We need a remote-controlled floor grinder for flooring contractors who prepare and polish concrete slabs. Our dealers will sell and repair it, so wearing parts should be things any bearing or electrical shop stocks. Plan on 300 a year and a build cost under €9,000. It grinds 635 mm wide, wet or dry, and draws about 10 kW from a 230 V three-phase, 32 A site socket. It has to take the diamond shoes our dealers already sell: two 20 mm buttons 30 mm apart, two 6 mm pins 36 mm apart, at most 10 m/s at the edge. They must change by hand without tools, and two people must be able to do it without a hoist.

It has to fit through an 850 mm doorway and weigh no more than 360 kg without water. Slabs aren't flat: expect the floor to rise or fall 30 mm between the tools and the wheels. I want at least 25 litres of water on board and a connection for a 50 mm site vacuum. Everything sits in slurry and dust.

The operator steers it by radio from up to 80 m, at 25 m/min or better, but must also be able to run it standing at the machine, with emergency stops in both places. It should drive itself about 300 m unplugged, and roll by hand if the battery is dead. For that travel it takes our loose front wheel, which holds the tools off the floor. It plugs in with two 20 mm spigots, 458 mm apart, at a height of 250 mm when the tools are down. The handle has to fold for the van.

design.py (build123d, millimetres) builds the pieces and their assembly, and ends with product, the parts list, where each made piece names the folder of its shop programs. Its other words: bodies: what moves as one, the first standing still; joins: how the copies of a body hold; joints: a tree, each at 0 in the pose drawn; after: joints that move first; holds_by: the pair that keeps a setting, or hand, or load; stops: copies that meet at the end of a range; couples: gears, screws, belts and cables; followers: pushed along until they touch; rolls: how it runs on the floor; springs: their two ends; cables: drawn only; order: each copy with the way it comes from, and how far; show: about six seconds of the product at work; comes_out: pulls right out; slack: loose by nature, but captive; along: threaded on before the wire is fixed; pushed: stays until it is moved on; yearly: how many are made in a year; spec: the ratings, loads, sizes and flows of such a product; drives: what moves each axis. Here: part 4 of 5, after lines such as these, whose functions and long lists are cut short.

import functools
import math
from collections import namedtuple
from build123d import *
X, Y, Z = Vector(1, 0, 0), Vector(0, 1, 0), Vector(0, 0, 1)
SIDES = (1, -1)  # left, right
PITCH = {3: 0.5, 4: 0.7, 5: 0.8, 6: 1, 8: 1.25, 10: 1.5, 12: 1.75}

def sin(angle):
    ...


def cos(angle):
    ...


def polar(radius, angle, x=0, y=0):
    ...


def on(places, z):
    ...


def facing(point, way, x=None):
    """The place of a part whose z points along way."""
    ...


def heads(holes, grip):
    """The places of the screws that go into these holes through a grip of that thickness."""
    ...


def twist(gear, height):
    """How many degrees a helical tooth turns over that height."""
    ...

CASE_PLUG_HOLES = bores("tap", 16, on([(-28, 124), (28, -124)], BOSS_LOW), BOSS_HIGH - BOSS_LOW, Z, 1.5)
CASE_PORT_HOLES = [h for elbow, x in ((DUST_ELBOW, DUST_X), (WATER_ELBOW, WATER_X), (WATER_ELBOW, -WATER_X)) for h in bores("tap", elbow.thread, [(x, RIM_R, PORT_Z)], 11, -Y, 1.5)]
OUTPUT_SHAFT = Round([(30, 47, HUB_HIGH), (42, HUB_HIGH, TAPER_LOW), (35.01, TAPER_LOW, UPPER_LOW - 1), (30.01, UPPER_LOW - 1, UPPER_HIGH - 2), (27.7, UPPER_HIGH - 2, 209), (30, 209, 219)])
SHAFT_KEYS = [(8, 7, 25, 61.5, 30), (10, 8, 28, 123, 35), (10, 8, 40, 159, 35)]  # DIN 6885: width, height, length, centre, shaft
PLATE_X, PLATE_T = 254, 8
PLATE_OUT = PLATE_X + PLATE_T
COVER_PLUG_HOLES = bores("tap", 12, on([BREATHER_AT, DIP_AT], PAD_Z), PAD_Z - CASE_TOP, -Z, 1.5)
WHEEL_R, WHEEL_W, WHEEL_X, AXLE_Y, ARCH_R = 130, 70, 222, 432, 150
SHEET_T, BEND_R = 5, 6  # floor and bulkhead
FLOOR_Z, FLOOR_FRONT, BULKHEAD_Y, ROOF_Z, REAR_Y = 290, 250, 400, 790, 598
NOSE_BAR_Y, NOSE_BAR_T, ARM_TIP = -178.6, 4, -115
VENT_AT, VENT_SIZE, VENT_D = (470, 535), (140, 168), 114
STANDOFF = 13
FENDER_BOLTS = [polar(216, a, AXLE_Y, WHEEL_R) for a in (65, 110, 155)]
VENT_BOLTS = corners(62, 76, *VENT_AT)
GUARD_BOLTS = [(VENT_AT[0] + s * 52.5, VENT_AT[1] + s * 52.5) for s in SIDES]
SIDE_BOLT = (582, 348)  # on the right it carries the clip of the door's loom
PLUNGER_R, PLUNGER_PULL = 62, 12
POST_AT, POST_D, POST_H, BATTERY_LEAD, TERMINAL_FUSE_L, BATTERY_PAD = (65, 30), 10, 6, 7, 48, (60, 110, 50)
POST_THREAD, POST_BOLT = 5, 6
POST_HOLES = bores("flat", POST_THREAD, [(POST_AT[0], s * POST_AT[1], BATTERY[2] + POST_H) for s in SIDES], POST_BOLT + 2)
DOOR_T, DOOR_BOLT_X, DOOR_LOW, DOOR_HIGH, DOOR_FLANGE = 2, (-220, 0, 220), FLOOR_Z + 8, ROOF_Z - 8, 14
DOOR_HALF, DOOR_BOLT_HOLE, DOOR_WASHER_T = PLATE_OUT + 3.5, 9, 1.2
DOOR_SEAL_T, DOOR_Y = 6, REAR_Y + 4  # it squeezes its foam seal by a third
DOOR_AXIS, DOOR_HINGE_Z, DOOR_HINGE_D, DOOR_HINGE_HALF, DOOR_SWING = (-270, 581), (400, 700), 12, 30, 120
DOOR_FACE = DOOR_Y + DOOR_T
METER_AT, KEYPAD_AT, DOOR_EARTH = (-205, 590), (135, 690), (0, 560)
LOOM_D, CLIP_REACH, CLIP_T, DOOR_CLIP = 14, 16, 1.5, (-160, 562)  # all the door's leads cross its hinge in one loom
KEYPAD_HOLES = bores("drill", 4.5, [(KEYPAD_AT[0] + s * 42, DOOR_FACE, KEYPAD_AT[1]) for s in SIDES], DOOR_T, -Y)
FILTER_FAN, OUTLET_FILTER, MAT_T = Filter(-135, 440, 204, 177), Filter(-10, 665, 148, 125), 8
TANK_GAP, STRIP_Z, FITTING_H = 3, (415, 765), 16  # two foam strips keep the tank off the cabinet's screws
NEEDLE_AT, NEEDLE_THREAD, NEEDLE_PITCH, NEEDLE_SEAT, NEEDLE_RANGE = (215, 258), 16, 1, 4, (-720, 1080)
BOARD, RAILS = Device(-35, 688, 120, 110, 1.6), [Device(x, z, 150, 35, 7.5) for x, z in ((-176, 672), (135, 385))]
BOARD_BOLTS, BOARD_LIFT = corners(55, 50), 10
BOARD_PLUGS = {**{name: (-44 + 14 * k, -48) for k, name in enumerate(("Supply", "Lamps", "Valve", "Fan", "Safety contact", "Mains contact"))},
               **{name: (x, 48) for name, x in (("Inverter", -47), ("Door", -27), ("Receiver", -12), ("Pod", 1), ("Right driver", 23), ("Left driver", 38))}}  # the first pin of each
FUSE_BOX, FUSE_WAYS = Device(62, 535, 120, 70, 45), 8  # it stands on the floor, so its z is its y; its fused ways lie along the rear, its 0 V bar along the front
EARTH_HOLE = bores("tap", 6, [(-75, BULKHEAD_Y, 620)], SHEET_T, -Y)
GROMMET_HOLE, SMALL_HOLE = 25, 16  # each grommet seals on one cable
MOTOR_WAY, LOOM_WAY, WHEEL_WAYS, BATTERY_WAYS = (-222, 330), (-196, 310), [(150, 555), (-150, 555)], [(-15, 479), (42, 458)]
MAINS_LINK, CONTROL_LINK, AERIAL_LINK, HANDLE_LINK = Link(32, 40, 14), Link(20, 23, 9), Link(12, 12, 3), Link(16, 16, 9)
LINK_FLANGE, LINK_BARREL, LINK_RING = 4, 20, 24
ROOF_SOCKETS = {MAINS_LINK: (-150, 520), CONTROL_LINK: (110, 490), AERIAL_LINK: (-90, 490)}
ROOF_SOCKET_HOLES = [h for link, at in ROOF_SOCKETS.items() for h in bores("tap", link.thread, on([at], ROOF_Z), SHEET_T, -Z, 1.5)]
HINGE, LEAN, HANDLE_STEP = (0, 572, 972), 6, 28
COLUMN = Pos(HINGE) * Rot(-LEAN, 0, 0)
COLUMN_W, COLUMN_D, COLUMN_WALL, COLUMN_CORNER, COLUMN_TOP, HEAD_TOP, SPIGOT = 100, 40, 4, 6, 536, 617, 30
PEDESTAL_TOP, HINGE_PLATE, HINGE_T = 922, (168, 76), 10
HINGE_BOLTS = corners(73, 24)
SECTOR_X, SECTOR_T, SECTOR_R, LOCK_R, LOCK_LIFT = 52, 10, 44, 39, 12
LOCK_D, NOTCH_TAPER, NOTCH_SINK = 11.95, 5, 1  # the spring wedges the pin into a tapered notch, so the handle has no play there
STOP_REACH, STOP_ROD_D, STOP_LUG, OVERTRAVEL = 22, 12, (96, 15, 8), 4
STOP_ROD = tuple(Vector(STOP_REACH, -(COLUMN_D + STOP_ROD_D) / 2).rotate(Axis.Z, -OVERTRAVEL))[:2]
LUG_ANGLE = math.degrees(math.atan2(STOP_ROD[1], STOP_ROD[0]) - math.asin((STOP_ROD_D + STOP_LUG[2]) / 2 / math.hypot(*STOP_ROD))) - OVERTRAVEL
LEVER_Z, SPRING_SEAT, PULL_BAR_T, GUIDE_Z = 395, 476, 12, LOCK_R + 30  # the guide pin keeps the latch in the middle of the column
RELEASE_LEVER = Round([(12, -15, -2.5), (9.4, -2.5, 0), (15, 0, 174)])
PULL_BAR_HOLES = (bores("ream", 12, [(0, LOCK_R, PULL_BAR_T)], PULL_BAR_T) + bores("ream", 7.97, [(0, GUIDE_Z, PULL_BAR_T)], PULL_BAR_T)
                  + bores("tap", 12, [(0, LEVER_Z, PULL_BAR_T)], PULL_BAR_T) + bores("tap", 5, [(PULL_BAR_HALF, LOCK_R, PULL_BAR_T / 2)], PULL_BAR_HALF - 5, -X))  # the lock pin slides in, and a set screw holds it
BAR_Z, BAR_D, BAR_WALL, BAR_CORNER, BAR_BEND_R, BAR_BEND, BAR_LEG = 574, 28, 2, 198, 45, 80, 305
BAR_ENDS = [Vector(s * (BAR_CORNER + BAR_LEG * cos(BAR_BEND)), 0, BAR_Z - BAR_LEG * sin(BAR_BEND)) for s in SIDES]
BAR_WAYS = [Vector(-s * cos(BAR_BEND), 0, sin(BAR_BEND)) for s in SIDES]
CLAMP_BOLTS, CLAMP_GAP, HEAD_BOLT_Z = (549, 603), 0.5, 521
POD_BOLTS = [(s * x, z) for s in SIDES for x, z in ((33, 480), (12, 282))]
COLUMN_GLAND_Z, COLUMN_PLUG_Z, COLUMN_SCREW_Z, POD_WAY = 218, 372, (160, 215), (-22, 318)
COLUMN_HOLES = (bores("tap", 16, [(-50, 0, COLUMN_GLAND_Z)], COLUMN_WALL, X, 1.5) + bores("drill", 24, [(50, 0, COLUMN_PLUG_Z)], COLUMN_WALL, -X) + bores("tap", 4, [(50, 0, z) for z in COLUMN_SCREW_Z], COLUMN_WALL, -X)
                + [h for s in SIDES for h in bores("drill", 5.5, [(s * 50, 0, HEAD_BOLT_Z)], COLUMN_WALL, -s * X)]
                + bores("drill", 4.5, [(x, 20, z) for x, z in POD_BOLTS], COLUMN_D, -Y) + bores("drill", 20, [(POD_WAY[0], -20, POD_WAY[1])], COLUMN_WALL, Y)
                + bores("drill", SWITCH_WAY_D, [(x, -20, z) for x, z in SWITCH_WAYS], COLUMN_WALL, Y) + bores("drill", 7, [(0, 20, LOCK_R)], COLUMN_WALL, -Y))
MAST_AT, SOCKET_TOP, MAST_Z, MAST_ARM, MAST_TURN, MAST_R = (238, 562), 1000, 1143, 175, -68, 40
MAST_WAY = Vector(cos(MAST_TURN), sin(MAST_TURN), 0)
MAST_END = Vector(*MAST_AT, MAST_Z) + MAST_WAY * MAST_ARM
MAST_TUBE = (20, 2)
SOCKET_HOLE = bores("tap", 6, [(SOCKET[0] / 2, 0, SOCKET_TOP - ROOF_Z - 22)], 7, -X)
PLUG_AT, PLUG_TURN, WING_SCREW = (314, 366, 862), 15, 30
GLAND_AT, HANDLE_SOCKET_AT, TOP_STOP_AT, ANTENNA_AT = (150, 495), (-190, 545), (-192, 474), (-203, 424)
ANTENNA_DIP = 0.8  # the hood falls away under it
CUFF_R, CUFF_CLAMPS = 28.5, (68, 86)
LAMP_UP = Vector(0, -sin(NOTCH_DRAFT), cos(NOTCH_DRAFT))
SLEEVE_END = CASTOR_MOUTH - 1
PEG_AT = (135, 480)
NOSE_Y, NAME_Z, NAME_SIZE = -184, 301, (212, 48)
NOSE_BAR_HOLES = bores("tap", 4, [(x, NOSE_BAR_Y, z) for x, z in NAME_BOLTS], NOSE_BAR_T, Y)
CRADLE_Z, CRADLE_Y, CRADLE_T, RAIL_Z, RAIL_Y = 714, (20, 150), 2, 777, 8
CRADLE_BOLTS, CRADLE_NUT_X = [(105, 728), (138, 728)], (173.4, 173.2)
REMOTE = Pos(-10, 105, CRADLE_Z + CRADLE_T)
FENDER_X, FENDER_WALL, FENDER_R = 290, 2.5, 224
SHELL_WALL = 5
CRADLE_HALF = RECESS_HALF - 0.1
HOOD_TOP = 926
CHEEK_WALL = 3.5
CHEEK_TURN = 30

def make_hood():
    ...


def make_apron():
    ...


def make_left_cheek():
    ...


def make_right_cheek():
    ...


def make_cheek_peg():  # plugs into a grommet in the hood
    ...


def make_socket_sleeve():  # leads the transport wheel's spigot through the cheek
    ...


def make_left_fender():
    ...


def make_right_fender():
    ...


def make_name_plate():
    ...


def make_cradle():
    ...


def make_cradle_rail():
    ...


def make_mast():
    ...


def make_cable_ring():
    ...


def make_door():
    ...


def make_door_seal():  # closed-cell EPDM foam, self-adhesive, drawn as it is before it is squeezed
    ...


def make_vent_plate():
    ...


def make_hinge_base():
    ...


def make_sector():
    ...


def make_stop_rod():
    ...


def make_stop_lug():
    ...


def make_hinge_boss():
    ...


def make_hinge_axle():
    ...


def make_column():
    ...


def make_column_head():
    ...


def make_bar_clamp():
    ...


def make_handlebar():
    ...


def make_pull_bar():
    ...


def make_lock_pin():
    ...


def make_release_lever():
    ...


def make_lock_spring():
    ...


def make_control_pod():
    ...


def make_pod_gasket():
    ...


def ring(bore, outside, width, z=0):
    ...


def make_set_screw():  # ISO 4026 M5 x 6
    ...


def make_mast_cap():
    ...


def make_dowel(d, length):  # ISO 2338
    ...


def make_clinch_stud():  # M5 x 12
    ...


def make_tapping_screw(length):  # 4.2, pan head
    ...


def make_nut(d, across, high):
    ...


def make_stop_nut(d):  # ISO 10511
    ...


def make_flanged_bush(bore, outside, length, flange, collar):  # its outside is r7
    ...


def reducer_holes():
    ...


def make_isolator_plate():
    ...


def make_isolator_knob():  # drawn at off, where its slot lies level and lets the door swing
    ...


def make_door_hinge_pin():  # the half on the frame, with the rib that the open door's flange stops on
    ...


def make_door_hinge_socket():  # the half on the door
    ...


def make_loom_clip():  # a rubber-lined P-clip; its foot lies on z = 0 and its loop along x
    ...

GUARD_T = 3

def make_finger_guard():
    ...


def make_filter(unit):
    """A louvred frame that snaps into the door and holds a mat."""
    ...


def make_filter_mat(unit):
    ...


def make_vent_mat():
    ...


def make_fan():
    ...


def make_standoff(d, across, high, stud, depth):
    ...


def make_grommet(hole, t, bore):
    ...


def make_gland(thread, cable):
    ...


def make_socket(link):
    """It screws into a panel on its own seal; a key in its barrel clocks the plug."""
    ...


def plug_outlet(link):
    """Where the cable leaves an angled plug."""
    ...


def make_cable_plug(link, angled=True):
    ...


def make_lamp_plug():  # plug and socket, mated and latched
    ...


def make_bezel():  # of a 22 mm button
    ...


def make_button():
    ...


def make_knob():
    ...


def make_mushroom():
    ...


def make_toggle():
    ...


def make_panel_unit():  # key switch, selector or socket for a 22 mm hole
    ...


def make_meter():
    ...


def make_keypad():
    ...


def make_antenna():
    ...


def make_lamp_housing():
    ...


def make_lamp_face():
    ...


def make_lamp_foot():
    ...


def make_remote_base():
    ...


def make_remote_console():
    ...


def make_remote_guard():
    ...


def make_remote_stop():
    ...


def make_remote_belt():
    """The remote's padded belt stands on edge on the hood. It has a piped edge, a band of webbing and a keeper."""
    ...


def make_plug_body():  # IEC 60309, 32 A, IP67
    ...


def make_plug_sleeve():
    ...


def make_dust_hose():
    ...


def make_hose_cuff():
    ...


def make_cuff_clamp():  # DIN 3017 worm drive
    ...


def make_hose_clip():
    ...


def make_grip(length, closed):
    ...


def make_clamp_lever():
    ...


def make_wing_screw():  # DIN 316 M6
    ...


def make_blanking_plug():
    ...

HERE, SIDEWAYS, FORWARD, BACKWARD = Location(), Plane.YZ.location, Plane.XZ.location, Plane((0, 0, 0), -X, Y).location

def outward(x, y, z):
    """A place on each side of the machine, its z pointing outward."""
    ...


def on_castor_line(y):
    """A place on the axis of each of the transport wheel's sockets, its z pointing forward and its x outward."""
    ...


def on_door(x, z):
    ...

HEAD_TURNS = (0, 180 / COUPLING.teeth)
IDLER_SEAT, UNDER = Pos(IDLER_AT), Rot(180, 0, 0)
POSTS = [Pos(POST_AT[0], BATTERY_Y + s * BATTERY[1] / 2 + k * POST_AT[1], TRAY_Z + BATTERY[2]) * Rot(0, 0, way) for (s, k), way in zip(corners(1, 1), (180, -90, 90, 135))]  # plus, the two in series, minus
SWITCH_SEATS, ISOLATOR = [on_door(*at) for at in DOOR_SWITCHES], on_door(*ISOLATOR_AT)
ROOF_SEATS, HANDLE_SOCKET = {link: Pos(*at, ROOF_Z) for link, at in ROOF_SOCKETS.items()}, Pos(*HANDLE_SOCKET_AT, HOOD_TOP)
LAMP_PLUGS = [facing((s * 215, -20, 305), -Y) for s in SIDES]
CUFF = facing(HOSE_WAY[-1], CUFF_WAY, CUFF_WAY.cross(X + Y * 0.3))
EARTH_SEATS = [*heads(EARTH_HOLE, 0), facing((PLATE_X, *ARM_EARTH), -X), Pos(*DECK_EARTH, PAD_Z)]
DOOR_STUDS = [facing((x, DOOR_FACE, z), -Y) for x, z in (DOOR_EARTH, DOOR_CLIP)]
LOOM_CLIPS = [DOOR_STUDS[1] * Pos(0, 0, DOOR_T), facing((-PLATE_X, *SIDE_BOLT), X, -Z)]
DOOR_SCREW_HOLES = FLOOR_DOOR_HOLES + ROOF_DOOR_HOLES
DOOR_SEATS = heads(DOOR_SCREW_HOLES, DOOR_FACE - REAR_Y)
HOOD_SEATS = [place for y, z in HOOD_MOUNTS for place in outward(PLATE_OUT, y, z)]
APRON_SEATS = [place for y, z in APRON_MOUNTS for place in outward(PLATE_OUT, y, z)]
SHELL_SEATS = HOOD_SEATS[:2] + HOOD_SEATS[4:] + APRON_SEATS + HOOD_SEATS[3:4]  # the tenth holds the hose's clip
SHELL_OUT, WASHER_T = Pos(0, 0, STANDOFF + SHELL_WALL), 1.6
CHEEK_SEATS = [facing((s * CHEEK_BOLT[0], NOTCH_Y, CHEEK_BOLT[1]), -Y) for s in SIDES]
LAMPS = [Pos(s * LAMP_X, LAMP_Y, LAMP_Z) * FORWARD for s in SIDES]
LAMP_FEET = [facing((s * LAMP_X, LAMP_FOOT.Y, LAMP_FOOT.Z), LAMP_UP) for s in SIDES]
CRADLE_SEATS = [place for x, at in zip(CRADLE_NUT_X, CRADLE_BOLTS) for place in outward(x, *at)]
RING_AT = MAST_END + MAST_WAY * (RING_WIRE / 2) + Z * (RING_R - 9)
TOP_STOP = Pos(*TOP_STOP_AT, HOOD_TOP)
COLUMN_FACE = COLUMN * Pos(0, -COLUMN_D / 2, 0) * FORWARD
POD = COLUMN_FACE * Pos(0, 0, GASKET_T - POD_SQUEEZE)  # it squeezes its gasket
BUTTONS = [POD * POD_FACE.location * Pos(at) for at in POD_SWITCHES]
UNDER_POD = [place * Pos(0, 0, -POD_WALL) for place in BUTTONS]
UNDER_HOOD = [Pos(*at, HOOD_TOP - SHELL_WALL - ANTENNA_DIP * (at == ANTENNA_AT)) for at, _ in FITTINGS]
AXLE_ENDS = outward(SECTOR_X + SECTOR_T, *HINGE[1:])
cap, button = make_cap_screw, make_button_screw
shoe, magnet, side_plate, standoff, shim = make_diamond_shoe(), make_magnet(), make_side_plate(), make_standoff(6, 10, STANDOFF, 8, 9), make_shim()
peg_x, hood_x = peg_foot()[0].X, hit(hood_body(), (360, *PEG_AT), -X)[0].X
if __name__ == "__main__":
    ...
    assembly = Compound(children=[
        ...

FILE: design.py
        *[seat * Pos(0, 0, 0.7) * make_standoff(6, 10, 12, 8, 8) for seat in EARTH_SEATS],  # Earth stud
        *[place * make_finger_guard() for place in outward(PLATE_X - GUARD_T, *VENT_AT)],  # Finger guard
        *[place * UNDER * cap(4, 10) for at in GUARD_BOLTS for place in outward(PLATE_X - GUARD_T, *at)],  # Guard screw
        *[place * make_vent_mat() for place in outward(PLATE_X, *VENT_AT)],  # Vent mat
        *[place * make_vent_plate() for place in outward(PLATE_OUT, *VENT_AT)],  # Vent plate
        *[place * button(4, 8) for at in VENT_BOLTS for place in outward(PLATE_OUT + 2, *at)],  # Vent screw
        facing((MOTOR_WAY[0], BULKHEAD_Y, MOTOR_WAY[1]), Y) * make_grommet(GROMMET_HOLE, SHEET_T, 14),  # Wall grommet-1
        *[Pos(at) * make_grommet(GROMMET_HOLE, SHEET_T, 10) for at in on(WHEEL_WAYS, FLOOR_Z)],  # Plate grommet
        *[place * make_grommet(SMALL_HOLE, SHEET_T, 7) for place in (*map(Pos, on(BATTERY_WAYS, FLOOR_Z)), facing((LOOM_WAY[0], BULKHEAD_Y, LOOM_WAY[1]), Y))],  # Small grommet
        ROOF_SEATS[MAINS_LINK] * make_socket(MAINS_LINK),  # Mains inlet-1
        ROOF_SEATS[MAINS_LINK] * make_cable_plug(MAINS_LINK),  # Mains coupler-1
        ROOF_SEATS[CONTROL_LINK] * make_socket(CONTROL_LINK),  # Hood socket-1
        ROOF_SEATS[CONTROL_LINK] * make_cable_plug(CONTROL_LINK),  # Hood plug-1
        ROOF_SEATS[AERIAL_LINK] * make_socket(AERIAL_LINK),  # Antenna socket-1
        ROOF_SEATS[AERIAL_LINK] * make_cable_plug(AERIAL_LINK),  # Antenna plug-1
        Pos(0, DOOR_Y, 0) * BACKWARD * make_door(),  # Door-1
        Pos(0, DOOR_Y - DOOR_SEAL_T, 0) * BACKWARD * make_door_seal(),  # Door seal-1
        on_door(*FILTER_FAN[:2]) * make_filter(FILTER_FAN),  # Inlet filter-1
        on_door(*FILTER_FAN[:2]) * make_fan(),  # Fan-1
        on_door(*FILTER_FAN[:2]) * make_filter_mat(FILTER_FAN),  # Fan mat-1
        on_door(*OUTLET_FILTER[:2]) * make_filter(OUTLET_FILTER),  # Outlet filter-1
        on_door(*OUTLET_FILTER[:2]) * make_filter_mat(OUTLET_FILTER),  # Outlet mat-1
        *[Pos(*DOOR_AXIS, z) * make_door_hinge_pin() for z in DOOR_HINGE_Z],  # Door hinge pin
        *[Pos(*DOOR_AXIS, z) * make_door_hinge_socket() for z in DOOR_HINGE_Z],  # Door hinge socket
        *[seat * ring(5.3, 15, DOOR_WASHER_T) for seat in DOOR_SEATS],  # Door screw washer
        *[seat * Pos(0, 0, DOOR_WASHER_T) * button(5, 12) for seat in DOOR_SEATS],  # Door screw
        *[place * button(5, 20) for place in outward(PLATE_OUT, *SIDE_BOLT)],  # Side screw
        *[place * make_clinch_stud() for place in DOOR_STUDS],  # Door stud
        DOOR_STUDS[0] * Pos(0, 0, DOOR_T) * ring(5.3, 10, 0.6),  # Door washer-1
        DOOR_STUDS[0] * Pos(0, 0, DOOR_T + 0.6) * make_stop_nut(5),  # Door nut-1
        *[place * make_loom_clip() for place in LOOM_CLIPS],  # Loom clip
        *[place * Pos(0, 0, CLIP_T) * make_stop_nut(5) for place in LOOM_CLIPS],  # Loom nut
        SWITCH_SEATS[0] * make_panel_unit(),  # Key switch-1
        SWITCH_SEATS[1] * make_panel_unit(),  # Mode selector-1
        SWITCH_SEATS[2] * make_panel_unit(),  # Charging socket-1
        SWITCH_SEATS[3] * make_bezel(),  # Reset button body-1
        SWITCH_SEATS[3] * make_button(),  # Reset button head-1
        SWITCH_SEATS[4] * make_panel_unit(),  # Water switch-1
        ISOLATOR * make_isolator_plate(),  # Main switch plate-1
        ISOLATOR * make_isolator_knob(),  # Main switch knob-1
        *[place * UNDER * make_nut(22, 26, 4) for place in [seat * Pos(0, 0, -DOOR_T) for seat in (*SWITCH_SEATS, ISOLATOR)] + [UNDER_HOOD[2], UNDER_POD[0], UNDER_POD[1], UNDER_POD[3], UNDER_POD[4]]],  # Panel nut
        *[place * UNDER * make_nut(12, 15, 3) for place in (UNDER_HOOD[3], UNDER_POD[2])],  # Small panel nut
        UNDER_HOOD[0] * UNDER * make_nut(25, 30, 4),  # Supply gland nut-1
        UNDER_HOOD[1] * UNDER * make_nut(16, 20, 4),  # Control gland nut-1
        on_door(*METER_AT) * make_meter(),  # Meter-1
        on_door(*KEYPAD_AT) * make_keypad(),  # Keypad-1
        *[place * button(4, 12) for place in heads(KEYPAD_HOLES, 3)],  # Keypad screw
        *[place * UNDER * make_stop_nut(4) for place in heads(KEYPAD_HOLES, -DOOR_T)],  # Keypad nut

        HERE * make_apron(),  # Apron-1
        HERE * make_hood(),  # Hood-1
        *[seat * standoff for seat in HOOD_SEATS + APRON_SEATS],  # Shell standoff
        *[seat * SHELL_OUT * ring(6.4, 18, WASHER_T) for seat in SHELL_SEATS],  # Shell washer
        *[seat * SHELL_OUT * Pos(0, 0, WASHER_T) * button(6, 14) for seat in SHELL_SEATS],  # Shell screw
        HOOD_SEATS[2] * SHELL_OUT * Pos(0, 0, 3) * button(6, 16),  # Clip screw-1
        Pos(0, NOSE_Y, NAME_Z) * FORWARD * make_name_plate(),  # Name plate-1
        *[place * button(4, 12) for place in heads(NOSE_BAR_HOLES, NOSE_BAR_Y - NOSE_Y + 1.5)],  # Name plate screw
        Rot(0, 0, -CHEEK_TURN) * make_left_cheek(),  # Left cheek-1
        Rot(0, 0, CHEEK_TURN) * make_right_cheek(),  # Right cheek-1
        *[place * make_socket_sleeve() for place in on_castor_line(SLEEVE_END)],  # Socket sleeve
        *[place * ring(4.3, 12, 1) for place in CHEEK_SEATS],  # Cheek washer
        *[place * Pos(0, 0, 1) * button(4, 12) for place in CHEEK_SEATS],  # Cheek screw
        *[place * make_cheek_peg() for place in outward(peg_x, *PEG_AT)],  # Cheek peg
        *[place * make_grommet(16, SHELL_WALL, 9.6) for place in outward(hood_x, *PEG_AT)],  # Peg grommet
        *[place * make_lamp_housing() for place in LAMPS],  # Lamp housing
        *[place * make_lamp_face() for place in LAMPS],  # Lamp face
        *[place * make_lamp_foot() for place in LAMP_FEET],  # Lamp foot
        *[place * Pos(0, 0, -CHEEK_WALL) * UNDER * ring(6.4, 18, WASHER_T) for place in LAMP_FEET],  # Lamp washer
        *[place * Pos(0, 0, -CHEEK_WALL - WASHER_T) * UNDER * button(6, 12) for place in LAMP_FEET],  # Lamp screw
        *[place * make_lamp_plug() for place in LAMP_PLUGS],  # Lamp plug
        facing((PLATE_OUT, AXLE_Y, WHEEL_R), X, Y) * make_left_fender(),  # Left fender-1
        facing((-PLATE_OUT, AXLE_Y, WHEEL_R), -X, -Y) * make_right_fender(),  # Right fender-1
        *[place * button(5, 10) for at in FENDER_BOLTS for place in outward(PLATE_OUT + FENDER_WALL, *at)],  # Fender screw
        HERE * make_cradle(),  # Cradle-1
        HERE * make_cradle_rail(),  # Cradle rail-1
        *[place * UNDER * button(5, 16) for at in CRADLE_BOLTS for place in outward(CRADLE_HALF - CRADLE_T, *at)],  # Cradle screw
        *[place * ring(5.3, 15, 1.2) for place in CRADLE_SEATS],  # Cradle washer
        *[place * Pos(0, 0, 1.2) * make_stop_nut(5) for place in CRADLE_SEATS],  # Cradle nut
        REMOTE * make_remote_base(),  # Remote base-1
        REMOTE * make_remote_console(),  # Remote console-1
        REMOTE * make_remote_guard(),  # Remote guard-1
        REMOTE * Pos(22, -40, 106) * make_remote_stop(),  # Remote stop-1
        HERE * make_remote_belt(),  # Remote belt-1
        Pos(*GLAND_AT, HOOD_TOP) * make_gland(25, 14),  # Supply gland-1
        HANDLE_SOCKET * make_socket(HANDLE_LINK),  # Handle socket-1
        HANDLE_SOCKET * make_cable_plug(HANDLE_LINK, False),  # Handle plug-1
        TOP_STOP * make_bezel(),  # Top stop body-1
        TOP_STOP * make_mushroom(),  # Top stop head-1
        Pos(*ANTENNA_AT, HOOD_TOP - ANTENNA_DIP) * ring(12, 22, 2),  # Antenna seal-1
        Pos(*ANTENNA_AT, HOOD_TOP - ANTENNA_DIP + 2) * make_antenna(),  # Antenna-1
        Pos(*MAST_AT, ROOF_Z) * Rot(0, 0, MAST_TURN) * make_mast(),  # Mast-1
        facing(MAST_END, -MAST_WAY) * make_mast_cap(),  # Mast cap-1
        facing(RING_AT, MAST_WAY, -Z) * make_cable_ring(),  # Cable ring-1
        facing((MAST_AT[0] + MAST_TUBE[0] / 2 + WING_SCREW - 0.03, MAST_AT[1], ROOF_Z + SOCKET_HOLE[0].at.Z), X) * make_wing_screw(),  # Wing screw-1
        Pos(PLUG_AT) * Rot(0, 0, PLUG_TURN) * make_plug_body(),  # Plug body-1
        Pos(PLUG_AT) * Rot(0, 0, PLUG_TURN) * make_plug_sleeve(),  # Plug sleeve-1
        HERE * make_dust_hose(),  # Dust hose-1
        CUFF * make_hose_cuff(),  # Hose cuff-1
        *[CUFF * Pos(0, 0, z) * Rot(0, 0, 180) * make_cuff_clamp() for z in CUFF_CLAMPS],  # Cuff clamp
        HERE * make_hose_clip(),  # Hose clip-1

        Pos(*HINGE[:2], PEDESTAL_TOP) * make_hinge_base(),  # Hinge base-1
        *[Pos(*HINGE[:2], PEDESTAL_TOP + HINGE_T) * Pos(at) * cap(8, 20) for at in HINGE_BOLTS],  # Hinge screw
        *[Pos(x, *HINGE[1:]) * SIDEWAYS * make_sector() for x in (SECTOR_X, -SECTOR_X - SECTOR_T)],  # Sector
        Pos(HINGE) * SIDEWAYS * Pos(STOP_ROD) * make_stop_rod(),  # Stop rod-1
        Pos(HINGE) * SIDEWAYS * make_hinge_axle(),  # Hinge axle-1
        *[place * ring(8.4, 24, 2) for place in AXLE_ENDS],  # Axle washer
        *[place * Pos(0, 0, 2) * cap(8, 16) for place in AXLE_ENDS],  # Axle screw
        COLUMN * SIDEWAYS * make_hinge_boss(),  # Hinge boss-1
        *[place * make_flanged_bush(16, 20, 15, 27, 1.5) for place in outward(COLUMN_W / 2, *HINGE[1:])],  # Hinge bush
        Pos(HINGE) * Rot(LUG_ANGLE, 0, 0) * Pos(0, (COLUMN_D + STOP_LUG[1]) / 2, -STOP_LUG[2] / 2) * make_stop_lug(),  # Stop lug-1

        COLUMN * make_column(),  # Column-1
        COLUMN * Pos(-PULL_BAR_T / 2, 0, 0) * SIDEWAYS * make_pull_bar(),  # Pull bar-1
        COLUMN * facing((-45, 0, GUIDE_Z), X) * make_dowel(8, 90),  # Guide pin-1
        COLUMN * Pos(0, 0, LOCK_R) * SIDEWAYS * make_lock_pin(),  # Lock pin-1
        COLUMN * facing((0, LOCK_D / 2 + 6, LOCK_R), Y) * make_set_screw(),  # Lock screw-1
        COLUMN * facing((-PULL_BAR_T / 2, 0, LEVER_Z), -X) * make_release_lever(),  # Release lever-1
        COLUMN * Pos(0, 0, SPRING_SEAT) * make_lock_spring(),  # Lock spring-1
        COLUMN * make_column_head(),  # Column head-1
        *[COLUMN * place * button(5, 12) for place in outward(COLUMN_W / 2, 0, HEAD_BOLT_Z)],  # Head screw
        *[COLUMN * facing((COLUMN_W / 2, 0, z), X) * button(4, 6) for z in COLUMN_SCREW_Z],  # Column screw
        COLUMN * make_handlebar(),  # Handlebar-1
        COLUMN * make_bar_clamp(),  # Bar clamp-1
        COLUMN * facing((0, -COLUMN_D / 2, CLAMP_BOLTS[0]), -Y) * cap(8, 35),  # Clamp screw-1
        COLUMN * facing((0, -COLUMN_D / 2, CLAMP_BOLTS[1]), -Y) * make_clamp_lever(),  # Clamp lever-1
        *[COLUMN * place * make_grip(106, False) for place in outward(COLUMN_W / 2 + 2.5, 0, BAR_Z)],  # Top grip
        *[COLUMN * facing(end, way) * make_grip(165, True) for end, way in zip(BAR_ENDS, BAR_WAYS)],  # End grip
        COLUMN_FACE * make_pod_gasket(),  # Pod gasket-1
        POD * make_control_pod(),  # Control pod-1
        *[COLUMN * facing((x, COLUMN_D / 2, z), Y) * make_tapping_screw(60) for x, z in POD_BOLTS],  # Pod screw
        BUTTONS[0] * make_bezel(),  # Stop button body-1
        BUTTONS[0] * make_button(),  # Stop button head-1
        BUTTONS[1] * make_bezel(),  # Run button body-1
        BUTTONS[1] * make_button(),  # Run button head-1
        BUTTONS[2] * make_toggle(),  # Direction switch-1
        BUTTONS[3] * make_bezel(),  # Speed pot body-1
        BUTTONS[3] * make_knob(),  # Speed pot knob-1
        BUTTONS[4] * make_bezel(),  # Steering pot body-1
        BUTTONS[4] * make_knob(),  # Steering pot knob-1
        COLUMN * facing((-COLUMN_W / 2, 0, COLUMN_GLAND_Z), -X) * make_gland(16, 9),  # Control gland-1
        COLUMN * facing((COLUMN_W / 2, 0, COLUMN_PLUG_Z), X) * make_blanking_plug(),  # Blanking plug-1
    ])


# ---------------------------------------------------------------- the product


def made(material, finish, *names, **more):
    return {name: {"folder": name.lower().replace(" ", "_"), "material": material, "finish": finish, **more} for name in names}


def bought(what, finish, *names, **more):
    return {name: {"bought": what, **({"finish": finish} if finish else {}), **more} for name in names}


def thread(male, d, a, b, pitch=None):
    point = lambda p: list(p) if isinstance(p, (tuple, Vector)) else [0, 0, p]
    return {"male": male, "d": d, "pitch": pitch or PITCH[d], "from": point(a), "to": point(b)}


def tapped(holes):
    return [thread(False, h.d, h.at, h.at + h.along * h.depth, h.pitch) for h in holes if h.kind in ("tap", "blind")]


def connector(link, what, socket, plug):
    """A panel socket and the plug that screws onto it."""
    barrel = (link.barrel, LINK_FLANGE + 2, LINK_BARREL, 1)
    return {**bought(f"keyed panel connector {what}, IP67", "chrome", socket, material="brass", threads=[thread(True, link.thread, 0, -10, 1.5), thread(True, *barrel)]),
            **bought(f"keyed cable connector {what}, IP67", "black plastic", plug, material="PA6", grams=4 * link.barrel, threads=[thread(False, *barrel)])}


def copies(name, *numbers):
    """Those copies of a piece; a single number counts them from 1."""
    return [f"{name}-{k}" for k in (range(1, numbers[0] + 1) if len(numbers) == 1 else numbers)]


def each(k, *names):
    return [f"{name}-{k}" for name in names]


def put(names, way=None, travel=60, **more):
    step = {"put": [names] if isinstance(names, str) else names, **more}
    return {**step, "from": list(way), "travel": travel} if way else step


def both(name, count=1, travel=40):
    """Copies that lie on the two sides by turns go on from their own side."""
    return [put([f"{name}-{2 * n + k}" for n in range(count)], X * s, travel) for k, s in enumerate(SIDES, 1)]


def lead(d, *points, finish="black rubber"):
    """A cable through these points; one that isn't on the frame names its body first."""
    spots = [(p[0], Vector(p[1])) if isinstance(tuple(p)[0], str) else ("frame", Vector(p)) for p in points]
    legs = [b[1] - a[1] for a, b in zip(spots, spots[1:])]
    ways = [(a / a.length ** 2 + b / b.length ** 2).normalized() for a, b in zip([legs[0], *legs], [*legs, legs[-1]])]
    return {"d": d, "finish": finish, "through": [[body, [round(c, 1) for c in p], [round(c, 2) for c in way]] for (body, p), way in zip(spots, ways)]}


def on_handle(x, y, z):
    return "handle", (COLUMN * Pos(x, y, z)).position


def terminal(device, across=0):
    return Vector(device.x + across, BULKHEAD_Y + device.depth - 11, device.z - device.height / 2 + 8)


def from_box(way, row=1):
    """Two points that lead a cable up off a terminal of the fuse box: row is 1 for its ways, -1 for its 0 V bar."""
    at = Vector(FUSE_BOX.x + (way / (FUSE_WAYS - 1) - 0.5) * (FUSE_BOX.width - 24), FUSE_BOX.z + row * (FUSE_BOX.height / 2 - 8), FLOOR_Z + FUSE_BOX.depth - 11)
    return [at, at + (-3, -3, 22)]


def off_board(plug):
    """Two points that lead a cable straight off a plug of the control board."""
    x, z = BOARD_PLUGS[plug]
    pins = Vector(BOARD.x - x - 2.5, BULKHEAD_Y + BOARD_LIFT + BOARD.depth, BOARD.z + z)
    return [pins, pins + (0, 24, -4)]


def switchgear(unit, side, end):
    """A terminal of a unit on a rail: side and end are 1 or -1, for left and upper."""
    return Vector(unit.x + side * unit.width / 4, BULKHEAD_Y + unit.depth - 26, unit.z + 32 * end)


def off_unit(unit, side, end, reach=22):
    """Two points that lead a cable straight off such a terminal."""
    return [switchgear(unit, side, end), switchgear(unit, side, end) + (0, reach, 0.3 * reach * end)]


def door_lead(at, depth, *points, d=4, **finish):
    """A lead from the back of a unit in the door, along the door to its loom."""
    return lead(d, *(("door", p) for p in (Vector(at[0], DOOR_FACE - depth, at[1]), *points, DOOR_FORK + X * 20, DOOR_FORK)), **finish)


def under_roof(link, across=0):
    return Vector(*ROOF_SOCKETS[link], ROOF_Z - 18) + X * across


def into_plug(link):
    """Two points that lead a cable straight into its plug on the roof."""
    mouth = ROOF_SEATS[link].position + plug_outlet(link)
    return [mouth - Y * 14, mouth + Y * 8]


def through(place, way, reach=14):
    """Three points that lead a cable straight through a grommet, gland or clip."""
    return [Vector(place) + way * reach * k for k in (-1, 0, 1)]


def share(name, count, k):
    """The copies on side k of a piece that has so many on each."""
    return [f"{name}-{(k - 1) * count + n + 1}" for n in range(count)]


def head_body(k):
    return (each(k, "Output shaft", "Taper cone", "Support ring", "Flange key", "Coupling key", "Coupling gear", "Upper bearing inner", "Tab washer", "Locknut", "Head flange", "V-ring", "Flange washer", "Flange screw", "Flex pad", "Tool carrier")
            + [copy for name in ("Pad bush", "Pad bolt", "Magnet", "Diamond shoe") for copy in share(name, 6, k)])


def key_way(k):
    return Vector(polar(1, HEAD_TURNS[k - 1]))


def spindle_steps(k):
    return {"group": f"spindle {k}", "steps": [put(f"Output shaft-{k}"), put(each(k, "Taper cone", "Taper cup"), Z, 140), put(f"Support ring-{k}", Z, 120), put([f"Coupling key-{k}"] + ["Gear key-1"] * (k == 1), key_way(k), 20),
                                               put(f"Bearing housing-{k}", Z, 150), put(f"O-ring-{k}", Z, 130), put(f"Lip seal-{k}", -Z, 50), put(f"Flange key-{k}", key_way(k), 20)]}


def head_steps(k):
    bushes, bolts = share("Pad bush", 6, k), share("Pad bolt", 6, k)
    return [put(f"@flange {k}", -Z), put(f"Flange washer-{k}", -Z), put(f"Flange screw-{k}", -Z), put(f"@carrier {k}", -Z), put(bushes[3:], -Z), put(bolts[3:], -Z), put(share("Diamond shoe", 6, k), -Z)]


def flange_steps(k):
    return {"group": f"flange {k}", "steps": [put(f"Head flange-{k}"), put(f"V-ring-{k}", Z, 15)]}


def carrier_steps(k):
    return {"group": f"carrier {k}", "steps": [put(f"Tool carrier-{k}"), put(share("Magnet", 6, k), -Z, 20), put(f"Flex pad-{k}", Z, 20), put(share("Pad bush", 6, k)[:3], Z, 30), put(share("Pad bolt", 6, k)[:3], Z, 40)]}


def wheel_steps(k, out):
    rings = lambda n: each(2 * k - n, "Wheel bearing inner", "Wheel bearing outer")
    return [{"group": f"wheel {k}", "steps": [put(each(k, "Wheel rim", "Tyre")), put(rings(1), -out, 30), put(f"Wheel spacer-{k}", out, 60), put(rings(0), out, 40), put(each(k, "Plunger body", "Plunger pin"), out, 90)]},
            put(each(k, "Gearmotor case", "Gearmotor shaft"), path=[list(-out * 90), [0, 0, -250]]), put(share("Gearmotor screw", 4, k), out, 30), put(f"Drive disc-{k}", out, 100), put(f"@wheel {k}", out, 100),
            put(f"Wheel washer-{k}", out, 30), put(f"Wheel screw-{k}", out, 40), put(f"Hub cap-{k}", out, 30)]


def screwed_in(name, gear, travel, at):
    """A helical gear turns as it goes down into its mesh."""
    return put(name, Z, travel, lead=round(360 / twist(gear, 1)), at=[*at, gear.high])


def cheek_steps(k, side, out):
    return [{"group": f"cheek {k}", "steps": [put(f"{side} cheek-1"), put(f"Socket sleeve-{k}", -Y, 40), put(f"Cheek peg-{k}", -out, 30), put(each(k, "Lamp housing", "Lamp face", "Lamp foot"), -Y, 90), put(f"Lamp washer-{k}", -LAMP_UP, 25), put(f"Lamp screw-{k}", -LAMP_UP, 25)]},
            put(f"Peg grommet-{k}", out, 20), put(f"Lamp plug-{k}", out, 150), put(f"@cheek {k}", out, 260), put(f"Cheek washer-{k}", -Y, 90), put(f"Cheek screw-{k}", -Y, 90)]


UP_COLUMN, COLUMN_FRONT = Vector(0, sin(LEAN), cos(LEAN)), Vector(0, -cos(LEAN), sin(LEAN))
MOTOR_LEAD, LOOM_LEAD = (through((x, BULKHEAD_Y, z), -Y) for x, z in (MOTOR_WAY, LOOM_WAY))
LOOM_FORK, POD_FORK, EARTH_STUD = Vector(-196, 235, 312), on_handle(POD_WAY[0], 0, POD_WAY[1] - 45), EARTH_HOLE[0].at + Y * 12
POLES = [(place * Pos(reach, 0, POST_H + BATTERY_LEAD / 2)).position for place, reach in zip(POSTS, (TERMINAL_FUSE_L - 10, 0, 0, 0))]
LOOM_GRIPS = [(clip * Pos(0, -CLIP_REACH, LOOM_D / 2 + CLIP_T)).position for clip in LOOM_CLIPS]
DOOR_FORK, CABINET_FORK = LOOM_GRIPS[0] + (30, -2, 0), Vector(-85, 516, 304)
BUTTON_WAY = BUTTONS[0].z_axis.direction
S235, S355, C45, GEAR_STEEL, FREE_CUTTING = "mild steel S235", "structural steel S355", "steel C45", "case-hardening steel 16MnCr5", "free-cutting steel 11SMnPb30"
SILVER, DARK, EARTH = "#b9bcc0 paint", "#3a3d40 paint", "#8fb52a plastic"
MAIN_MOTOR = "induction motor IEC 132 B5, 7.5 kW, 230 V, 1450 rpm, 27 A"
GEARMOTOR = "brushless geared motor 24 V 400 W with Hall sensors, worm 80:1"
WHEEL = "solid rubber wheel 260 x 70 on an aluminium centre"
PLUNGER = "indexing plunger M16x1.5, pin 8, with rest position"
LAMP = "LED work lamp 24 V 18 W with foot bracket"
TRANSMITTER = "industrial radio remote control, 100 m, with cell and emergency stop"
PLUG = "plug IEC 60309, 3P+N+E, 32 A 230 V, IP67"
HOSE = "ribbed suction hose DN 32, 40 mm outside, with 50 mm cuff"
FAN, OUTLET_GRILLE = "filter fan 204 x 204, IP54, 24 V 18 W, 110 m3/h, with its mat", "outlet filter 148 x 148, IP54, with its mat"
MAIN_BREAKER = "main switch and three-pole circuit breaker 230 V 32 A with 30 mA type B leakage protection, rotary drive and shaft"
MAIN_SWITCH = "door-coupled rotary handle for the main switch, lockable, IP65"
NEEDLE_VALVE = "panel-mount angle needle valve for water, M16x1.5, with a packed gland and push-in ports for 10 mm tube"
PANEL_THREAD = [thread(True, 22, 0, -9, 1.5)]
DOOR_SCREWS = [f"door screw {k}" for k in range(1, len(DOOR_SCREW_HOLES) + 1)]
CAP_SCREWS = {"M3x6": ["Board screw"], "M4x10": ["Guard screw"], "M6x14": ["Pivot screw"], "M6x16": ["Cap screw"], "M6x20": ["Retainer screw"], "M6x25": ["Cover screw", "Housing screw"], "M8x16": ["Axle screw"],
              "M8x20": ["Wheel screw", "Hinge screw"], "M8x25": ["Block screw"], "M8x30": ["Pad bolt"], "M8x35": ["Clamp screw"], "M10x20": ["Flange screw"]}
BUTTON_SCREWS = {"M4x6": ["Tray screw", "Column screw"], "M4x8": ["Vent screw"], "M4x12": ["Name plate screw", "Keypad screw", "Cheek screw"], "M5x8": ["Cabinet screw", "Strap screw"], "M5x10": ["Fender screw"], "M5x12": ["Head screw", "Door screw"],
                 "M5x16": ["Cradle screw"], "M5x20": ["Side screw"], "M6x12": ["Lamp screw"], "M6x14": ["Shell screw"], "M6x16": ["Clip screw"], "M8x20": ["Gearmotor screw"]}
WET_SCREWS = ("Cover screw", "Housing screw", "Flange screw", "Pad bolt", "Block screw", "Wheel screw", "Gearmotor screw", "Tray screw", "Door screw", "Side screw", "Column screw", "Clamp screw")  # in the spray of wet grinding
PLATE_WELDS = [[f"Side plate-{k}", other] for k in (1, 2) for other in ("Floor plate-1", "Bulkhead-1", "Nose bar-1")] + [[f"Drive bracket-{k}", other] for k in (1, 2) for other in ("Floor plate-1", "Foot bar-1")]
WELDS = (PLATE_WELDS + [[f"Sector-{k}", other] for k in (1, 2) for other in ("Hinge base-1", "Stop rod-1")] + [[f"Pedestal gusset-{k}", other] for k in (1, 2) for other in ("Pedestal-1", "Bulkhead-1")]
         + [pair for k in (1, 2) for pair in (each(k, "Socket lug", "Side plate"), each(k, "Castor socket", "Socket lug"), [f"Castor socket-{k}", "Nose bar-1"], [f"Door hinge pin-{k}", "Side plate-2"], [f"Door hinge socket-{k}", "Door-1"])]
         + [["Bulkhead-1", "Floor plate-1"], ["Pedestal-1", "Bulkhead-1"], ["Pedestal cap-1", "Pedestal-1"], ["Mast socket-1", "Bulkhead-1"], ["Column-1", "Hinge boss-1"], ["Stop lug-1", "Hinge boss-1"],
            ["Cradle rail-1", "Cradle-1"], ["Cable ring-1", "Mast-1"], ["Mast cap-1", "Mast-1"], ["Tank fitting-1", "Tank-1"]])
PRESSED = ([each(k, *pair) for k in (1, 2) for pair in (("Taper cone", "Output shaft"), ("Taper cup", "Bearing housing"), ("Lip seal", "Bearing housing"), ("Pivot bearing outer", "Pivot block"), ("V-ring", "Head flange"), ("Hub cap", "Wheel rim"))]
           + [[f"{name}-{k}", other] for k in (1, 2) for name, other in (("Dowel", "Gear case-1"), ("Idler bearing outer", "Idler gear-1"), ("Pinion bearing inner", "Pinion-1"), ("Hinge bush", "Hinge boss-1"), ("Top grip", "Handlebar-1"), ("End grip", "Handlebar-1"))]
           + [[copy, f"Wheel rim-{k}"] for k in (1, 2) for copy in share("Wheel bearing outer", 2, k)]
           + [["Idler axle-1", "Gear case-1"], ["Guide pin-1", "Pull bar-1"], ["End cover-1", "Pinion-1"], ["Pinion seal-1", "Bearing retainer-1"], ["Door stud-1", "Door-1"], ["Door stud-2", "Door-1"]]
           + [["Post boot-1", "Battery-1"], ["Post boot-2", "Battery-2"], ["Post boot-3", "Battery-2"]])
GLUED = ([[copy, f"Tool carrier-{k}"] for k in (1, 2) for copy in share("Magnet", 6, k)] + [[f"{name}-{k}", f"{side} cheek-1"] for k, side in ((1, "Left"), (2, "Right")) for name in ("Socket sleeve", "Cheek peg")]
         + [["Skirt-1", "Gear case-1"], ["Door seal-1", "Door-1"], ["Battery pad-1", "Floor plate-1"], ["Tank strip-1", "Bulkhead-1"], ["Tank strip-2", "Bulkhead-1"]])
ON_RAILS = (each(1, "Breaker", "Earth terminal", "Contactor"), ["Contactor-2", "Safety relay-1", "Battery charger-1"])
SNAPPED = ([["Filler cap-1", "Tank-1"], ["Blanking plug-1", "Column-1"], ["Idler circlip-1", "Idler axle-1"], ["Pinion circlip-1", "Pinion-1"]] + [[copy, "Door-1"] for copy in each(1, "Meter", "Inlet filter", "Outlet filter")]
           + [[copy, f"DIN rail-{k}"] for k, units in enumerate(ON_RAILS, 1) for copy in units])

product = {
    "name": "Remote-controlled twin-head floor grinder, 635 mm",
    "yearly": 300,
    "pieces": {
        **made("cast iron", "#85888c paint", "Gear case", threads=tapped(CASE_PORT_HOLES + CASE_PLUG_HOLES)),
        **made("cast iron", "#85888c paint", "Gear cover", threads=tapped(COVER_PLUG_HOLES)),
        **made("rubber EPDM", "black rubber", "Skirt", "Pod gasket"),
        **made("rubber NBR", "black rubber", "Flex pad"),
        **made("foam", "black foam", "Door seal"),
        **made("stainless steel 304", "stainless steel", "Shim", "Seal guard"),
        **made(GEAR_STEEL, "steel", "Pinion", "Idler gear", "Driven gear"),
        **made(C45, "steel", "Coupling gear"),
        **made("alloy steel 42CrMo4", "steel", "Output shaft", threads=[thread(True, *OUTPUT_SHAFT.outside[-1], 1.5)]),
        **made("alloy steel 42CrMo4", "steel", "Idler axle"),
        **made(C45, "zinc steel", "Bearing housing", "Head flange", "Drive disc"),
        **made(C45, "blackened steel", "Pivot pin", "Hinge axle"),
        **made("aluminium 6061-T6", "aluminium", "Bearing cap", "Bearing retainer"),
        **made(FREE_CUTTING, "steel", "Short spacer", "Long spacer"),
        **made(FREE_CUTTING, "zinc steel", "Pad bush"),
        **made(FREE_CUTTING, "blackened steel", "Wheel spacer"),
        **made(S355, "zinc steel", "Tool carrier"),
        **made(S235, "zinc steel", "Pivot block", "Battery tray", "Tank strap"),
        **made(S235, "blackened steel", "Pull bar", threads=tapped(PULL_BAR_HOLES)),
        **made(S235, DARK, "Side plate", "Floor plate", "Nose bar", "Castor socket", "Socket lug", "Drive bracket", "Foot bar", "Pedestal", "Pedestal gusset", "Pedestal cap", "Mast socket", "Door"),
        **made(S235, DARK, "Bulkhead", threads=tapped(ROOF_SOCKET_HOLES)),
        **made(S235, "#a2a5a8 paint", "Vent plate"),
        **made(S235, "#dcdddf paint", "Hinge base", "Hinge boss", "Stop lug"),
        **made(S355, "#dcdddf paint", "Sector", "Stop rod"),
        **made("alloy steel 42CrMo4", "zinc steel", "Lock pin"),
        **made(S355, "#dcdddf paint", "Column", threads=tapped(COLUMN_HOLES)),
        **made("aluminium 6061-T6", "aluminium", "Column head", "Bar clamp"),
        **made("aluminium 5052-H32", "aluminium", "Name plate"),
        **made("stainless steel 304", "polished stainless steel", "Handlebar", "Mast", "Cable ring", "Cradle", "Cradle rail"),
        **made("stainless steel 304", "polished stainless steel", "Release lever", threads=[thread(True, *RELEASE_LEVER.outside[0])]),
        **made("spring steel", "steel", "Lock spring"),
        **made("HDPE", "#101012 plastic", "Hood", "Apron"),
        **made("HDPE", "white plastic", "Tank"),
        **made("ABS", SILVER, "Left cheek", "Right cheek", "Left fender", "Right fender"),
        **made("ABS", "black plastic", "Socket sleeve", "Cheek peg"),
        **made("ABS", "#e4e4e2 plastic", "Control pod"),
        **made("FR4", "green", "Control board"),
        **{name: {"bought": f"{standard} {size}", **({"finish": "zinc steel"} if name in WET_SCREWS else {})} for standard, sizes in (("ISO4762", CAP_SCREWS), ("ISO7380", BUTTON_SCREWS)) for size, names in sizes.items() for name in names},
        **bought("ISO4017 M12x35", None, "Motor bolt"),
        **bought("ISO2338 6x24", None, "Dowel"),
        **bought("ISO4026 M5x6", None, "Lock screw"),
        **bought("ISO2338 8x90", None, "Guide pin"),
        **bought("TAPPING 4.2x60", None, "Pod screw"),
        **bought("ORING 85x3", None, "O-ring"),
        **bought("MAGNET 20x5", None, "Magnet"),
        **bought("ball bearing 6005-2RS, 25 x 47 x 12", "steel", "Wheel bearing inner", "Wheel bearing outer", material="steel", grams=40),
        **bought("ball bearing 6011-2RS, 55 x 90 x 18", "steel", "Pinion bearing inner", "Pinion bearing outer", material="steel", grams=195),
        **bought("ball bearing 6206-2RS, 30 x 62 x 16", "steel", "Upper bearing inner", "Upper bearing outer", material="steel", grams=100),
        **bought("ball bearing 6206-2RS C3, 30 x 62 x 16", "steel", "Idler bearing inner", "Idler bearing outer", material="steel", grams=100),
        **bought("taper roller bearing 30207, 35 x 72 x 18.25", "steel", "Taper cone", "Taper cup", material="steel", grams=165),
        **bought("shaft seal 42 x 72 x 8", "black rubber", "Lip seal", material="rubber NBR", grams=30),
        **bought("shaft seal 55 x 72 x 8", "black rubber", "Pinion seal", material="rubber NBR", grams=22),
        **bought("end cover seal VK 47 x 7", "black rubber", "End cover", material="rubber NBR", grams=15),
        **bought("V-ring seal V-50A", "black rubber", "V-ring", material="rubber NBR", grams=4),
        **bought("pack of shim rings DIN 988 20 x 28, 3 mm", "steel", "Pivot shim", material="stainless steel 304"),
        **bought("tab washer MB6", "steel", "Tab washer", material="steel"),
        **bought("support ring DIN 988 S 35 x 45 x 2.5", "steel", "Support ring", material="spring steel"),
        **bought("shaft nut KM6, M30x1.5", "steel", "Locknut", material="steel", threads=[thread(False, 30, 0, 7, 1.5)]),
        **bought("circlip DIN 471 30", "blackened steel", "Idler circlip", material="spring steel"),
        **bought("circlip DIN 471 55", "blackened steel", "Pinion circlip", material="spring steel", flexible=True),
        **{name: {"bought": f"parallel key DIN 6885 A {w} x {h} x {length}", "finish": "steel", "material": "steel"} for name, (w, h, length, *_) in zip(("Flange key", "Coupling key", "Gear key"), SHAFT_KEYS)},
        **bought("washer DIN 440 R M10", "zinc steel", "Flange washer", material="steel"),
        **bought("washer DIN 440 R M8", "zinc steel", "Wheel washer", material="steel"),
        **bought("washer DIN 9021 M6", "zinc steel", "Shell washer", "Lamp washer", material="steel"),
        **bought("washer DIN 9021 M5", "zinc steel", "Cradle washer", "Door screw washer", material="steel"),
        **bought("washer DIN 9021 M4", "zinc steel", "Cheek washer", material="steel"),
        **bought("ISO10511 M4", None, "Keypad nut"),
        **bought("ISO7040 M5", None, "Cradle nut", "Door nut", "Loom nut"),
        **bought("STUD M5x12", None, "Door stud"),
        **bought("weld-on lift-off hinge 12 x 60 with a stop at 120 degrees", DARK, "Door hinge pin", "Door hinge socket", material="steel"),
        **bought("rubber-lined P-clip 14 mm", "zinc steel", "Loom clip", material="steel"),
        **bought("toothed lock washer DIN 6798 M5", "zinc steel", "Door washer", material="spring steel"),
        **bought("ISO7089 M5", None, "Rail washer"),
        **bought("toothed lock washer DIN 6798 M6", "zinc steel", "Earth washer", material="spring steel"),
        **bought("washer DIN 9021 M8", "zinc steel", "Axle washer", material="steel"),
        **bought("screw plug DIN 908 M16x1.5 with seal", "zinc steel", "Oil plug", material="steel", threads=[thread(True, 16, 0, -12, 1.5)]),
        **bought("screw plug DIN 908 M12x1.5 with seal", "zinc steel", "Dip plug", material="steel", threads=[thread(True, 12, 0, -12, 1.5)]),
        **bought("gearbox breather M12x1.5 with seal and check valve", "brass", "Breather", material="brass", threads=[thread(True, 12, 0, -12, 1.5)]),
        **bought("spherical plain bearing GE 20 UK-2RS, maintenance-free, 20 x 35 x 16", "steel", "Pivot bearing inner", "Pivot bearing outer", material="steel", grams=33),
        **bought("flanged bronze bush 16 x 20 x 16.5", "bronze", "Hinge bush", material="sintered bronze"),
        **bought("rubber buffer 20 x 10 with M6 stud", "black rubber", "Buffer", material="rubber", threads=[thread(True, 6, 0, -10)]),
        **bought("diamond grinding shoe, two 20 mm buttons", "#b8922c paint", "Diamond shoe", material="steel", grams=155),
        **bought("swivel elbow M36x1.5 with a screw cuff for suction hose DN 32", "black plastic", "Dust elbow", material="PP", threads=[thread(True, 36, 0, -12, 1.5)]),
        **bought("swivel push-in elbow M12x1.5 for 10 mm tube", "brass", "Water elbow", material="brass", threads=[thread(True, 12, 0, -12, 1.5)]),
        **bought("push-in tee for 10 mm tube", "black plastic", "Water tee", material="acetal (POM)"),
        **bought(NEEDLE_VALVE, "brass", "Needle valve body", material="brass", threads=[thread(True, NEEDLE_THREAD, 0, 16, 1.5), thread(False, 8, 1, 16, NEEDLE_PITCH)]),
        **bought(NEEDLE_VALVE, "brass", "Needle valve knob", material="brass", threads=[thread(True, 8, -2, 20, NEEDLE_PITCH)]),
        **bought("panel nut M16x1.5", "brass", "Needle valve nut", material="brass", threads=[thread(False, NEEDLE_THREAD, 0, 4, 1.5)]),
        **bought(MAIN_MOTOR, SILVER, "Motor stator", material="aluminium", grams=52000),
        **bought(MAIN_MOTOR, "steel", "Motor rotor", material="steel", grams=18000),
        **bought(GEARMOTOR, DARK, "Gearmotor case", material="aluminium", grams=5200, threads=[thread(False, 8, h.at, h.at + h.along * h.depth) for h in reducer_holes()]),
        **bought(GEARMOTOR, "steel", "Gearmotor shaft", material="steel", grams=1500, threads=[thread(False, 8, 55.5, 35)]),
        **bought(WHEEL, "black paint", "Wheel rim", material="aluminium", grams=1400, threads=[thread(False, 16, (PLUNGER_R, 0, 22), (PLUNGER_R, 0, 1), 1.5)]),
        **bought(WHEEL, "black rubber", "Tyre", material="rubber", grams=2100),
        **bought("push-on hub cap 80 mm", "#3c3a30 plastic", "Hub cap", material="PP"),
        **bought(PLUNGER, "blackened steel", "Plunger body", material="steel", threads=[thread(True, 16, 0, -22, 1.5)]),
        **bought(PLUNGER, "blackened steel", "Plunger pin", material="steel"),
        **bought("sealed lead battery 12 V 12 Ah with M5 posts", "black plastic", "Battery", material="ABS", grams=3700, threads=[thread(False, POST_THREAD, h.at, h.at + h.along * h.depth) for h in POST_HOLES]),
        **bought("battery terminal fuse 60 A 58 V in an insulated holder", "red plastic", "Battery fuse", material="PA6", grams=45, threads=[thread(True, POST_THREAD, POST_H, POST_H - POST_BOLT)]),
        **bought("insulating boot for a battery post", "black rubber", "Post boot", material="rubber EPDM"),
        **bought("self-adhesive foam pad 60 x 110 x 50", "black foam", "Battery pad", material="foam"),
        **bought("self-adhesive foam strip 20 x 300 x 4", "black foam", "Tank strip", material="foam"),
        **bought("spin-weld tank fitting M16x1.5", "white plastic", "Tank fitting", material="HDPE", threads=[thread(False, 16, 0, -FITTING_H, 1.5)]),
        **bought("flat seal 16 x 23 x 2", "black rubber", "Valve seal", material="rubber EPDM"),
        **bought("vented push-on filler cap 50 mm", "black plastic", "Filler cap", material="HDPE"),
        **bought("in-line solenoid water valve 24 V 6 W with strainer and push-in outlet for 10 mm tube", "brass", "Water valve", material="brass", grams=300, threads=[thread(True, 16, 0, 17, 1.5)]),
        **bought("three-phase inverter 230 V 7.5 kW 33 A with DC choke, its own fan and safe torque off", "dark grey plastic", "Inverter", material="PC-ABS", grams=5500),
        **bought("power supply 230 V to 27 V, 1000 W, with input fuse and mains-present contact", "aluminium", "Power supply", material="aluminium", grams=1950),
        **bought("radio receiver 24 V with two stop relays", "orange plastic", "Receiver", material="ABS", grams=350),
        **bought("brushless motor driver 24 V 40 A with opto-isolated inputs", "black paint", "Wheel driver", material="aluminium", grams=330),
        **bought("fuse box 24 V with a 100 A blocking diode, a 100 A main relay, six fused ways and a 100 A negative bus bar", "black plastic", "Fuse box", material="PBT-GF30", grams=320),
        **bought("DIN rail TH35 x 150", "zinc steel", "DIN rail", material="steel"),
        **bought(MAIN_BREAKER, "white plastic", "Breaker", material="PA6", grams=600),
        **bought(MAIN_BREAKER, "zinc steel", "Breaker shaft", material="steel"),
        **bought(MAIN_SWITCH, "#e8c018 plastic", "Main switch plate", material="PA6", grams=50, threads=PANEL_THREAD),
        **bought(MAIN_SWITCH, "#d0201a plastic", "Main switch knob", material="PA6", grams=30),
        **bought("two-channel safety relay 24 V with four force-guided outputs, monitored reset and feedback loop", "#e8c018 plastic", "Safety relay", material="PA6", grams=200),
        **bought("charger 230 V for 24 V lead batteries, limited to 3 A, with input fuse", "grey plastic", "Battery charger", material="PC-ABS", grams=400),
        **bought("three-pole contactor 40 A at 230 V AC or 24 V DC, with mirror contact, coil 24 V", "grey plastic", "Contactor", material="PA6", grams=600),
        **bought("hexagon standoff M3 x 10", "brass", "Board standoff", material="brass", threads=[thread(True, 3, 0, -SHEET_T), thread(False, 3, BOARD_LIFT, BOARD_LIFT - 6)]),
        **bought("hexagon standoff M6 x 13", "zinc steel", "Shell standoff", material="steel", threads=[thread(True, 6, 0, -8), thread(False, 6, STANDOFF, STANDOFF - 9)]),
        **bought("earth stud M6", "brass", "Earth stud", material="brass", threads=[thread(True, 6, 0, -8)]),
        **bought("earth terminal block 16 mm2", "#8fb52a plastic", "Earth terminal", material="PA6", grams=45),
        **bought(FAN, DARK, "Inlet filter", material="ABS", grams=300),
        **bought(FAN, "black plastic", "Fan", material="ABS", grams=600),
        **bought(FAN, "white fabric", "Fan mat", material="felt", grams=12),
        **bought(OUTLET_GRILLE, DARK, "Outlet filter", material="ABS", grams=160),
        **bought(OUTLET_GRILLE, "white fabric", "Outlet mat", material="felt", grams=6),
        **bought("water-repellent filter mat G4, 114 x 8", "black fabric", "Vent mat", material="felt", grams=4),
        **bought("finger guard for a 120 mm fan", "black plastic", "Finger guard", material="ABS"),
        **bought("sealing grommet 25 x 14, IP67", "black rubber", "Wall grommet", material="rubber"),
        **bought("sealing grommet 25 x 10, IP67", "black rubber", "Plate grommet", material="rubber"),
        **bought("sealing grommet 16 x 7, IP67", "black rubber", "Small grommet", material="rubber"),
        **connector(MAINS_LINK, "M40, 3P+E, 230 V 45 A", "Mains inlet", "Mains coupler"),
        **connector(CONTROL_LINK, "M23, 17 poles, 24 V", "Hood socket", "Hood plug"),
        **connector(AERIAL_LINK, "M12, coaxial", "Antenna socket", "Antenna plug"),
        **connector(HANDLE_LINK, "M16, 12 poles, 24 V", "Handle socket", "Handle plug"),
        **bought("keyed in-line connector, 2 poles, 24 V, IP67", "black plastic", "Lamp plug", material="PA6", grams=10),
        **bought("grommet 16 x 10", "black rubber", "Peg grommet", material="rubber"),
        **bought("key switch 22 mm, 24 V 10 A", "black plastic", "Key switch", material="PA6", grams=50, threads=PANEL_THREAD),
        **bought("key selector switch 22 mm, remote or hand, 24 V 10 A", "black plastic", "Mode selector", material="PA6", grams=60, threads=PANEL_THREAD),
        **bought("selector switch 22 mm, off-on, 24 V 10 A", "black plastic", "Water switch", material="PA6", grams=40, threads=PANEL_THREAD),
        **bought("charging socket 22 mm with cap, 24 V 10 A", "black plastic", "Charging socket", material="PA6", grams=40, threads=PANEL_THREAD),
        **bought("panel nut M22x1.5", "black plastic", "Panel nut", material="PA6", threads=[thread(False, 22, 0, 4, 1.5)]),
        **bought("panel nut M12x1", "chrome", "Small panel nut", material="brass", threads=[thread(False, 12, 0, 3, 1)]),
        **bought("gland locknut M25x1.5", "chrome", "Supply gland nut", material="brass", threads=[thread(False, 25, 0, 4, 1.5)]),
        **bought("gland locknut M16x1.5", "chrome", "Control gland nut", material="brass", threads=[thread(False, 16, 0, 4, 1.5)]),
        **bought("hour and battery meter 52 mm, 24 V", "black plastic", "Meter", material="ABS", grams=70),
        **bought("inverter keypad", "dark grey plastic", "Keypad", material="ABS", grams=90),
        **bought(LAMP, "black paint", "Lamp housing", material="aluminium", grams=280),
        **bought(LAMP, "chrome", "Lamp face", material="PC", grams=40),
        **bought(LAMP, "blackened steel", "Lamp foot", material="steel", grams=50, threads=[thread(False, 6, 0, 7)]),
        **bought(TRANSMITTER, "black plastic", "Remote base", material="PA6", grams=900),
        **bought(TRANSMITTER, "#e88a1a plastic", "Remote console", material="PA6", grams=500),
        **bought(TRANSMITTER, "#4a4c52 plastic", "Remote guard", material="PA6", grams=250),
        **bought(TRANSMITTER, "#d0201a plastic", "Remote stop", material="PA6", grams=10),
        **bought("padded carrying belt for the remote", "black fabric", "Remote belt", material="fabric", grams=150),
        **bought("cable gland M25x1.5", "chrome", "Supply gland", material="brass", threads=[thread(True, 25, 0, -10, 1.5)]),
        **bought("cable gland M16x1.5", "black plastic", "Control gland", material="PA6", threads=[thread(True, 16, 0, -10, 1.5)]),
        **{f"{name} {part}": {"bought": what, "finish": finish, "material": "PA6", "grams": 20, **more}
           for name, what, bezel, knob, colour in (("Top stop", "one-piece emergency stop switch 22 mm, mushroom head, two break contacts, 24 V 6 A", "#e8c018 plastic", "head", "#d0201a plastic"),
                                                   ("Stop button", "one-piece latching stop button 22 mm, two break contacts, 24 V 6 A", "chrome", "head", "#d0201a plastic"),
                                                   ("Run button", "one-piece push button 22 mm, green, 24 V 6 A", "chrome", "head", "#128a5a plastic"),
                                                   ("Reset button", "one-piece push button 22 mm, blue, 24 V 6 A", "chrome", "head", "#1c4fc0 plastic"),
                                                   ("Speed pot", "potentiometer 22 mm, 10 k", "chrome", "knob", "black plastic"),
                                                   ("Steering pot", "potentiometer 22 mm, 10 k, white knob", "chrome", "knob", "white plastic"))
           for part, finish, more in (("body", bezel, {"threads": PANEL_THREAD}), (knob, colour, {}))},
        **bought("toggle switch 12 mm, on-off-on for forward, stop and reverse, 24 V 6 A", "chrome", "Direction switch", material="brass", grams=25, threads=[thread(True, 12, 0, -9, 1)]),
        **bought("stub antenna 433 MHz, M12x1", "black plastic", "Antenna", material="ABS", grams=40, threads=[thread(True, 12, 0, -12, 1)]),
        **bought("flat seal 12 x 22 x 2", "black rubber", "Antenna seal", material="rubber EPDM"),
        **bought(f"wing screw DIN 316 M6x{WING_SCREW}", "blackened steel", "Wing screw", material="steel", threads=[thread(True, 6, 0, -WING_SCREW)]),
        **bought(PLUG, "white plastic", "Plug body", material="PA6", grams=450),
        **bought(PLUG, "#1c4fc0 plastic", "Plug sleeve", material="PA6", grams=250),
        **bought(HOSE, "black plastic", "Dust hose", material="TPE", grams=300),
        **bought(HOSE, "black plastic", "Hose cuff", material="TPE", grams=80),
        **bought("P-clip 40 mm", "zinc steel", "Hose clip", material="steel"),
        **bought("worm-drive hose clamp DIN 3017, 50 to 70", "stainless steel", "Cuff clamp", material="stainless steel 304"),
        **bought("adjustable clamp lever M8x38", "black plastic", "Clamp lever", material="zinc", grams=110, threads=[thread(True, 8, 0, -38)]),
        **bought("foam grip sleeve 28 x 108", "black foam", "Top grip", material="foam"),
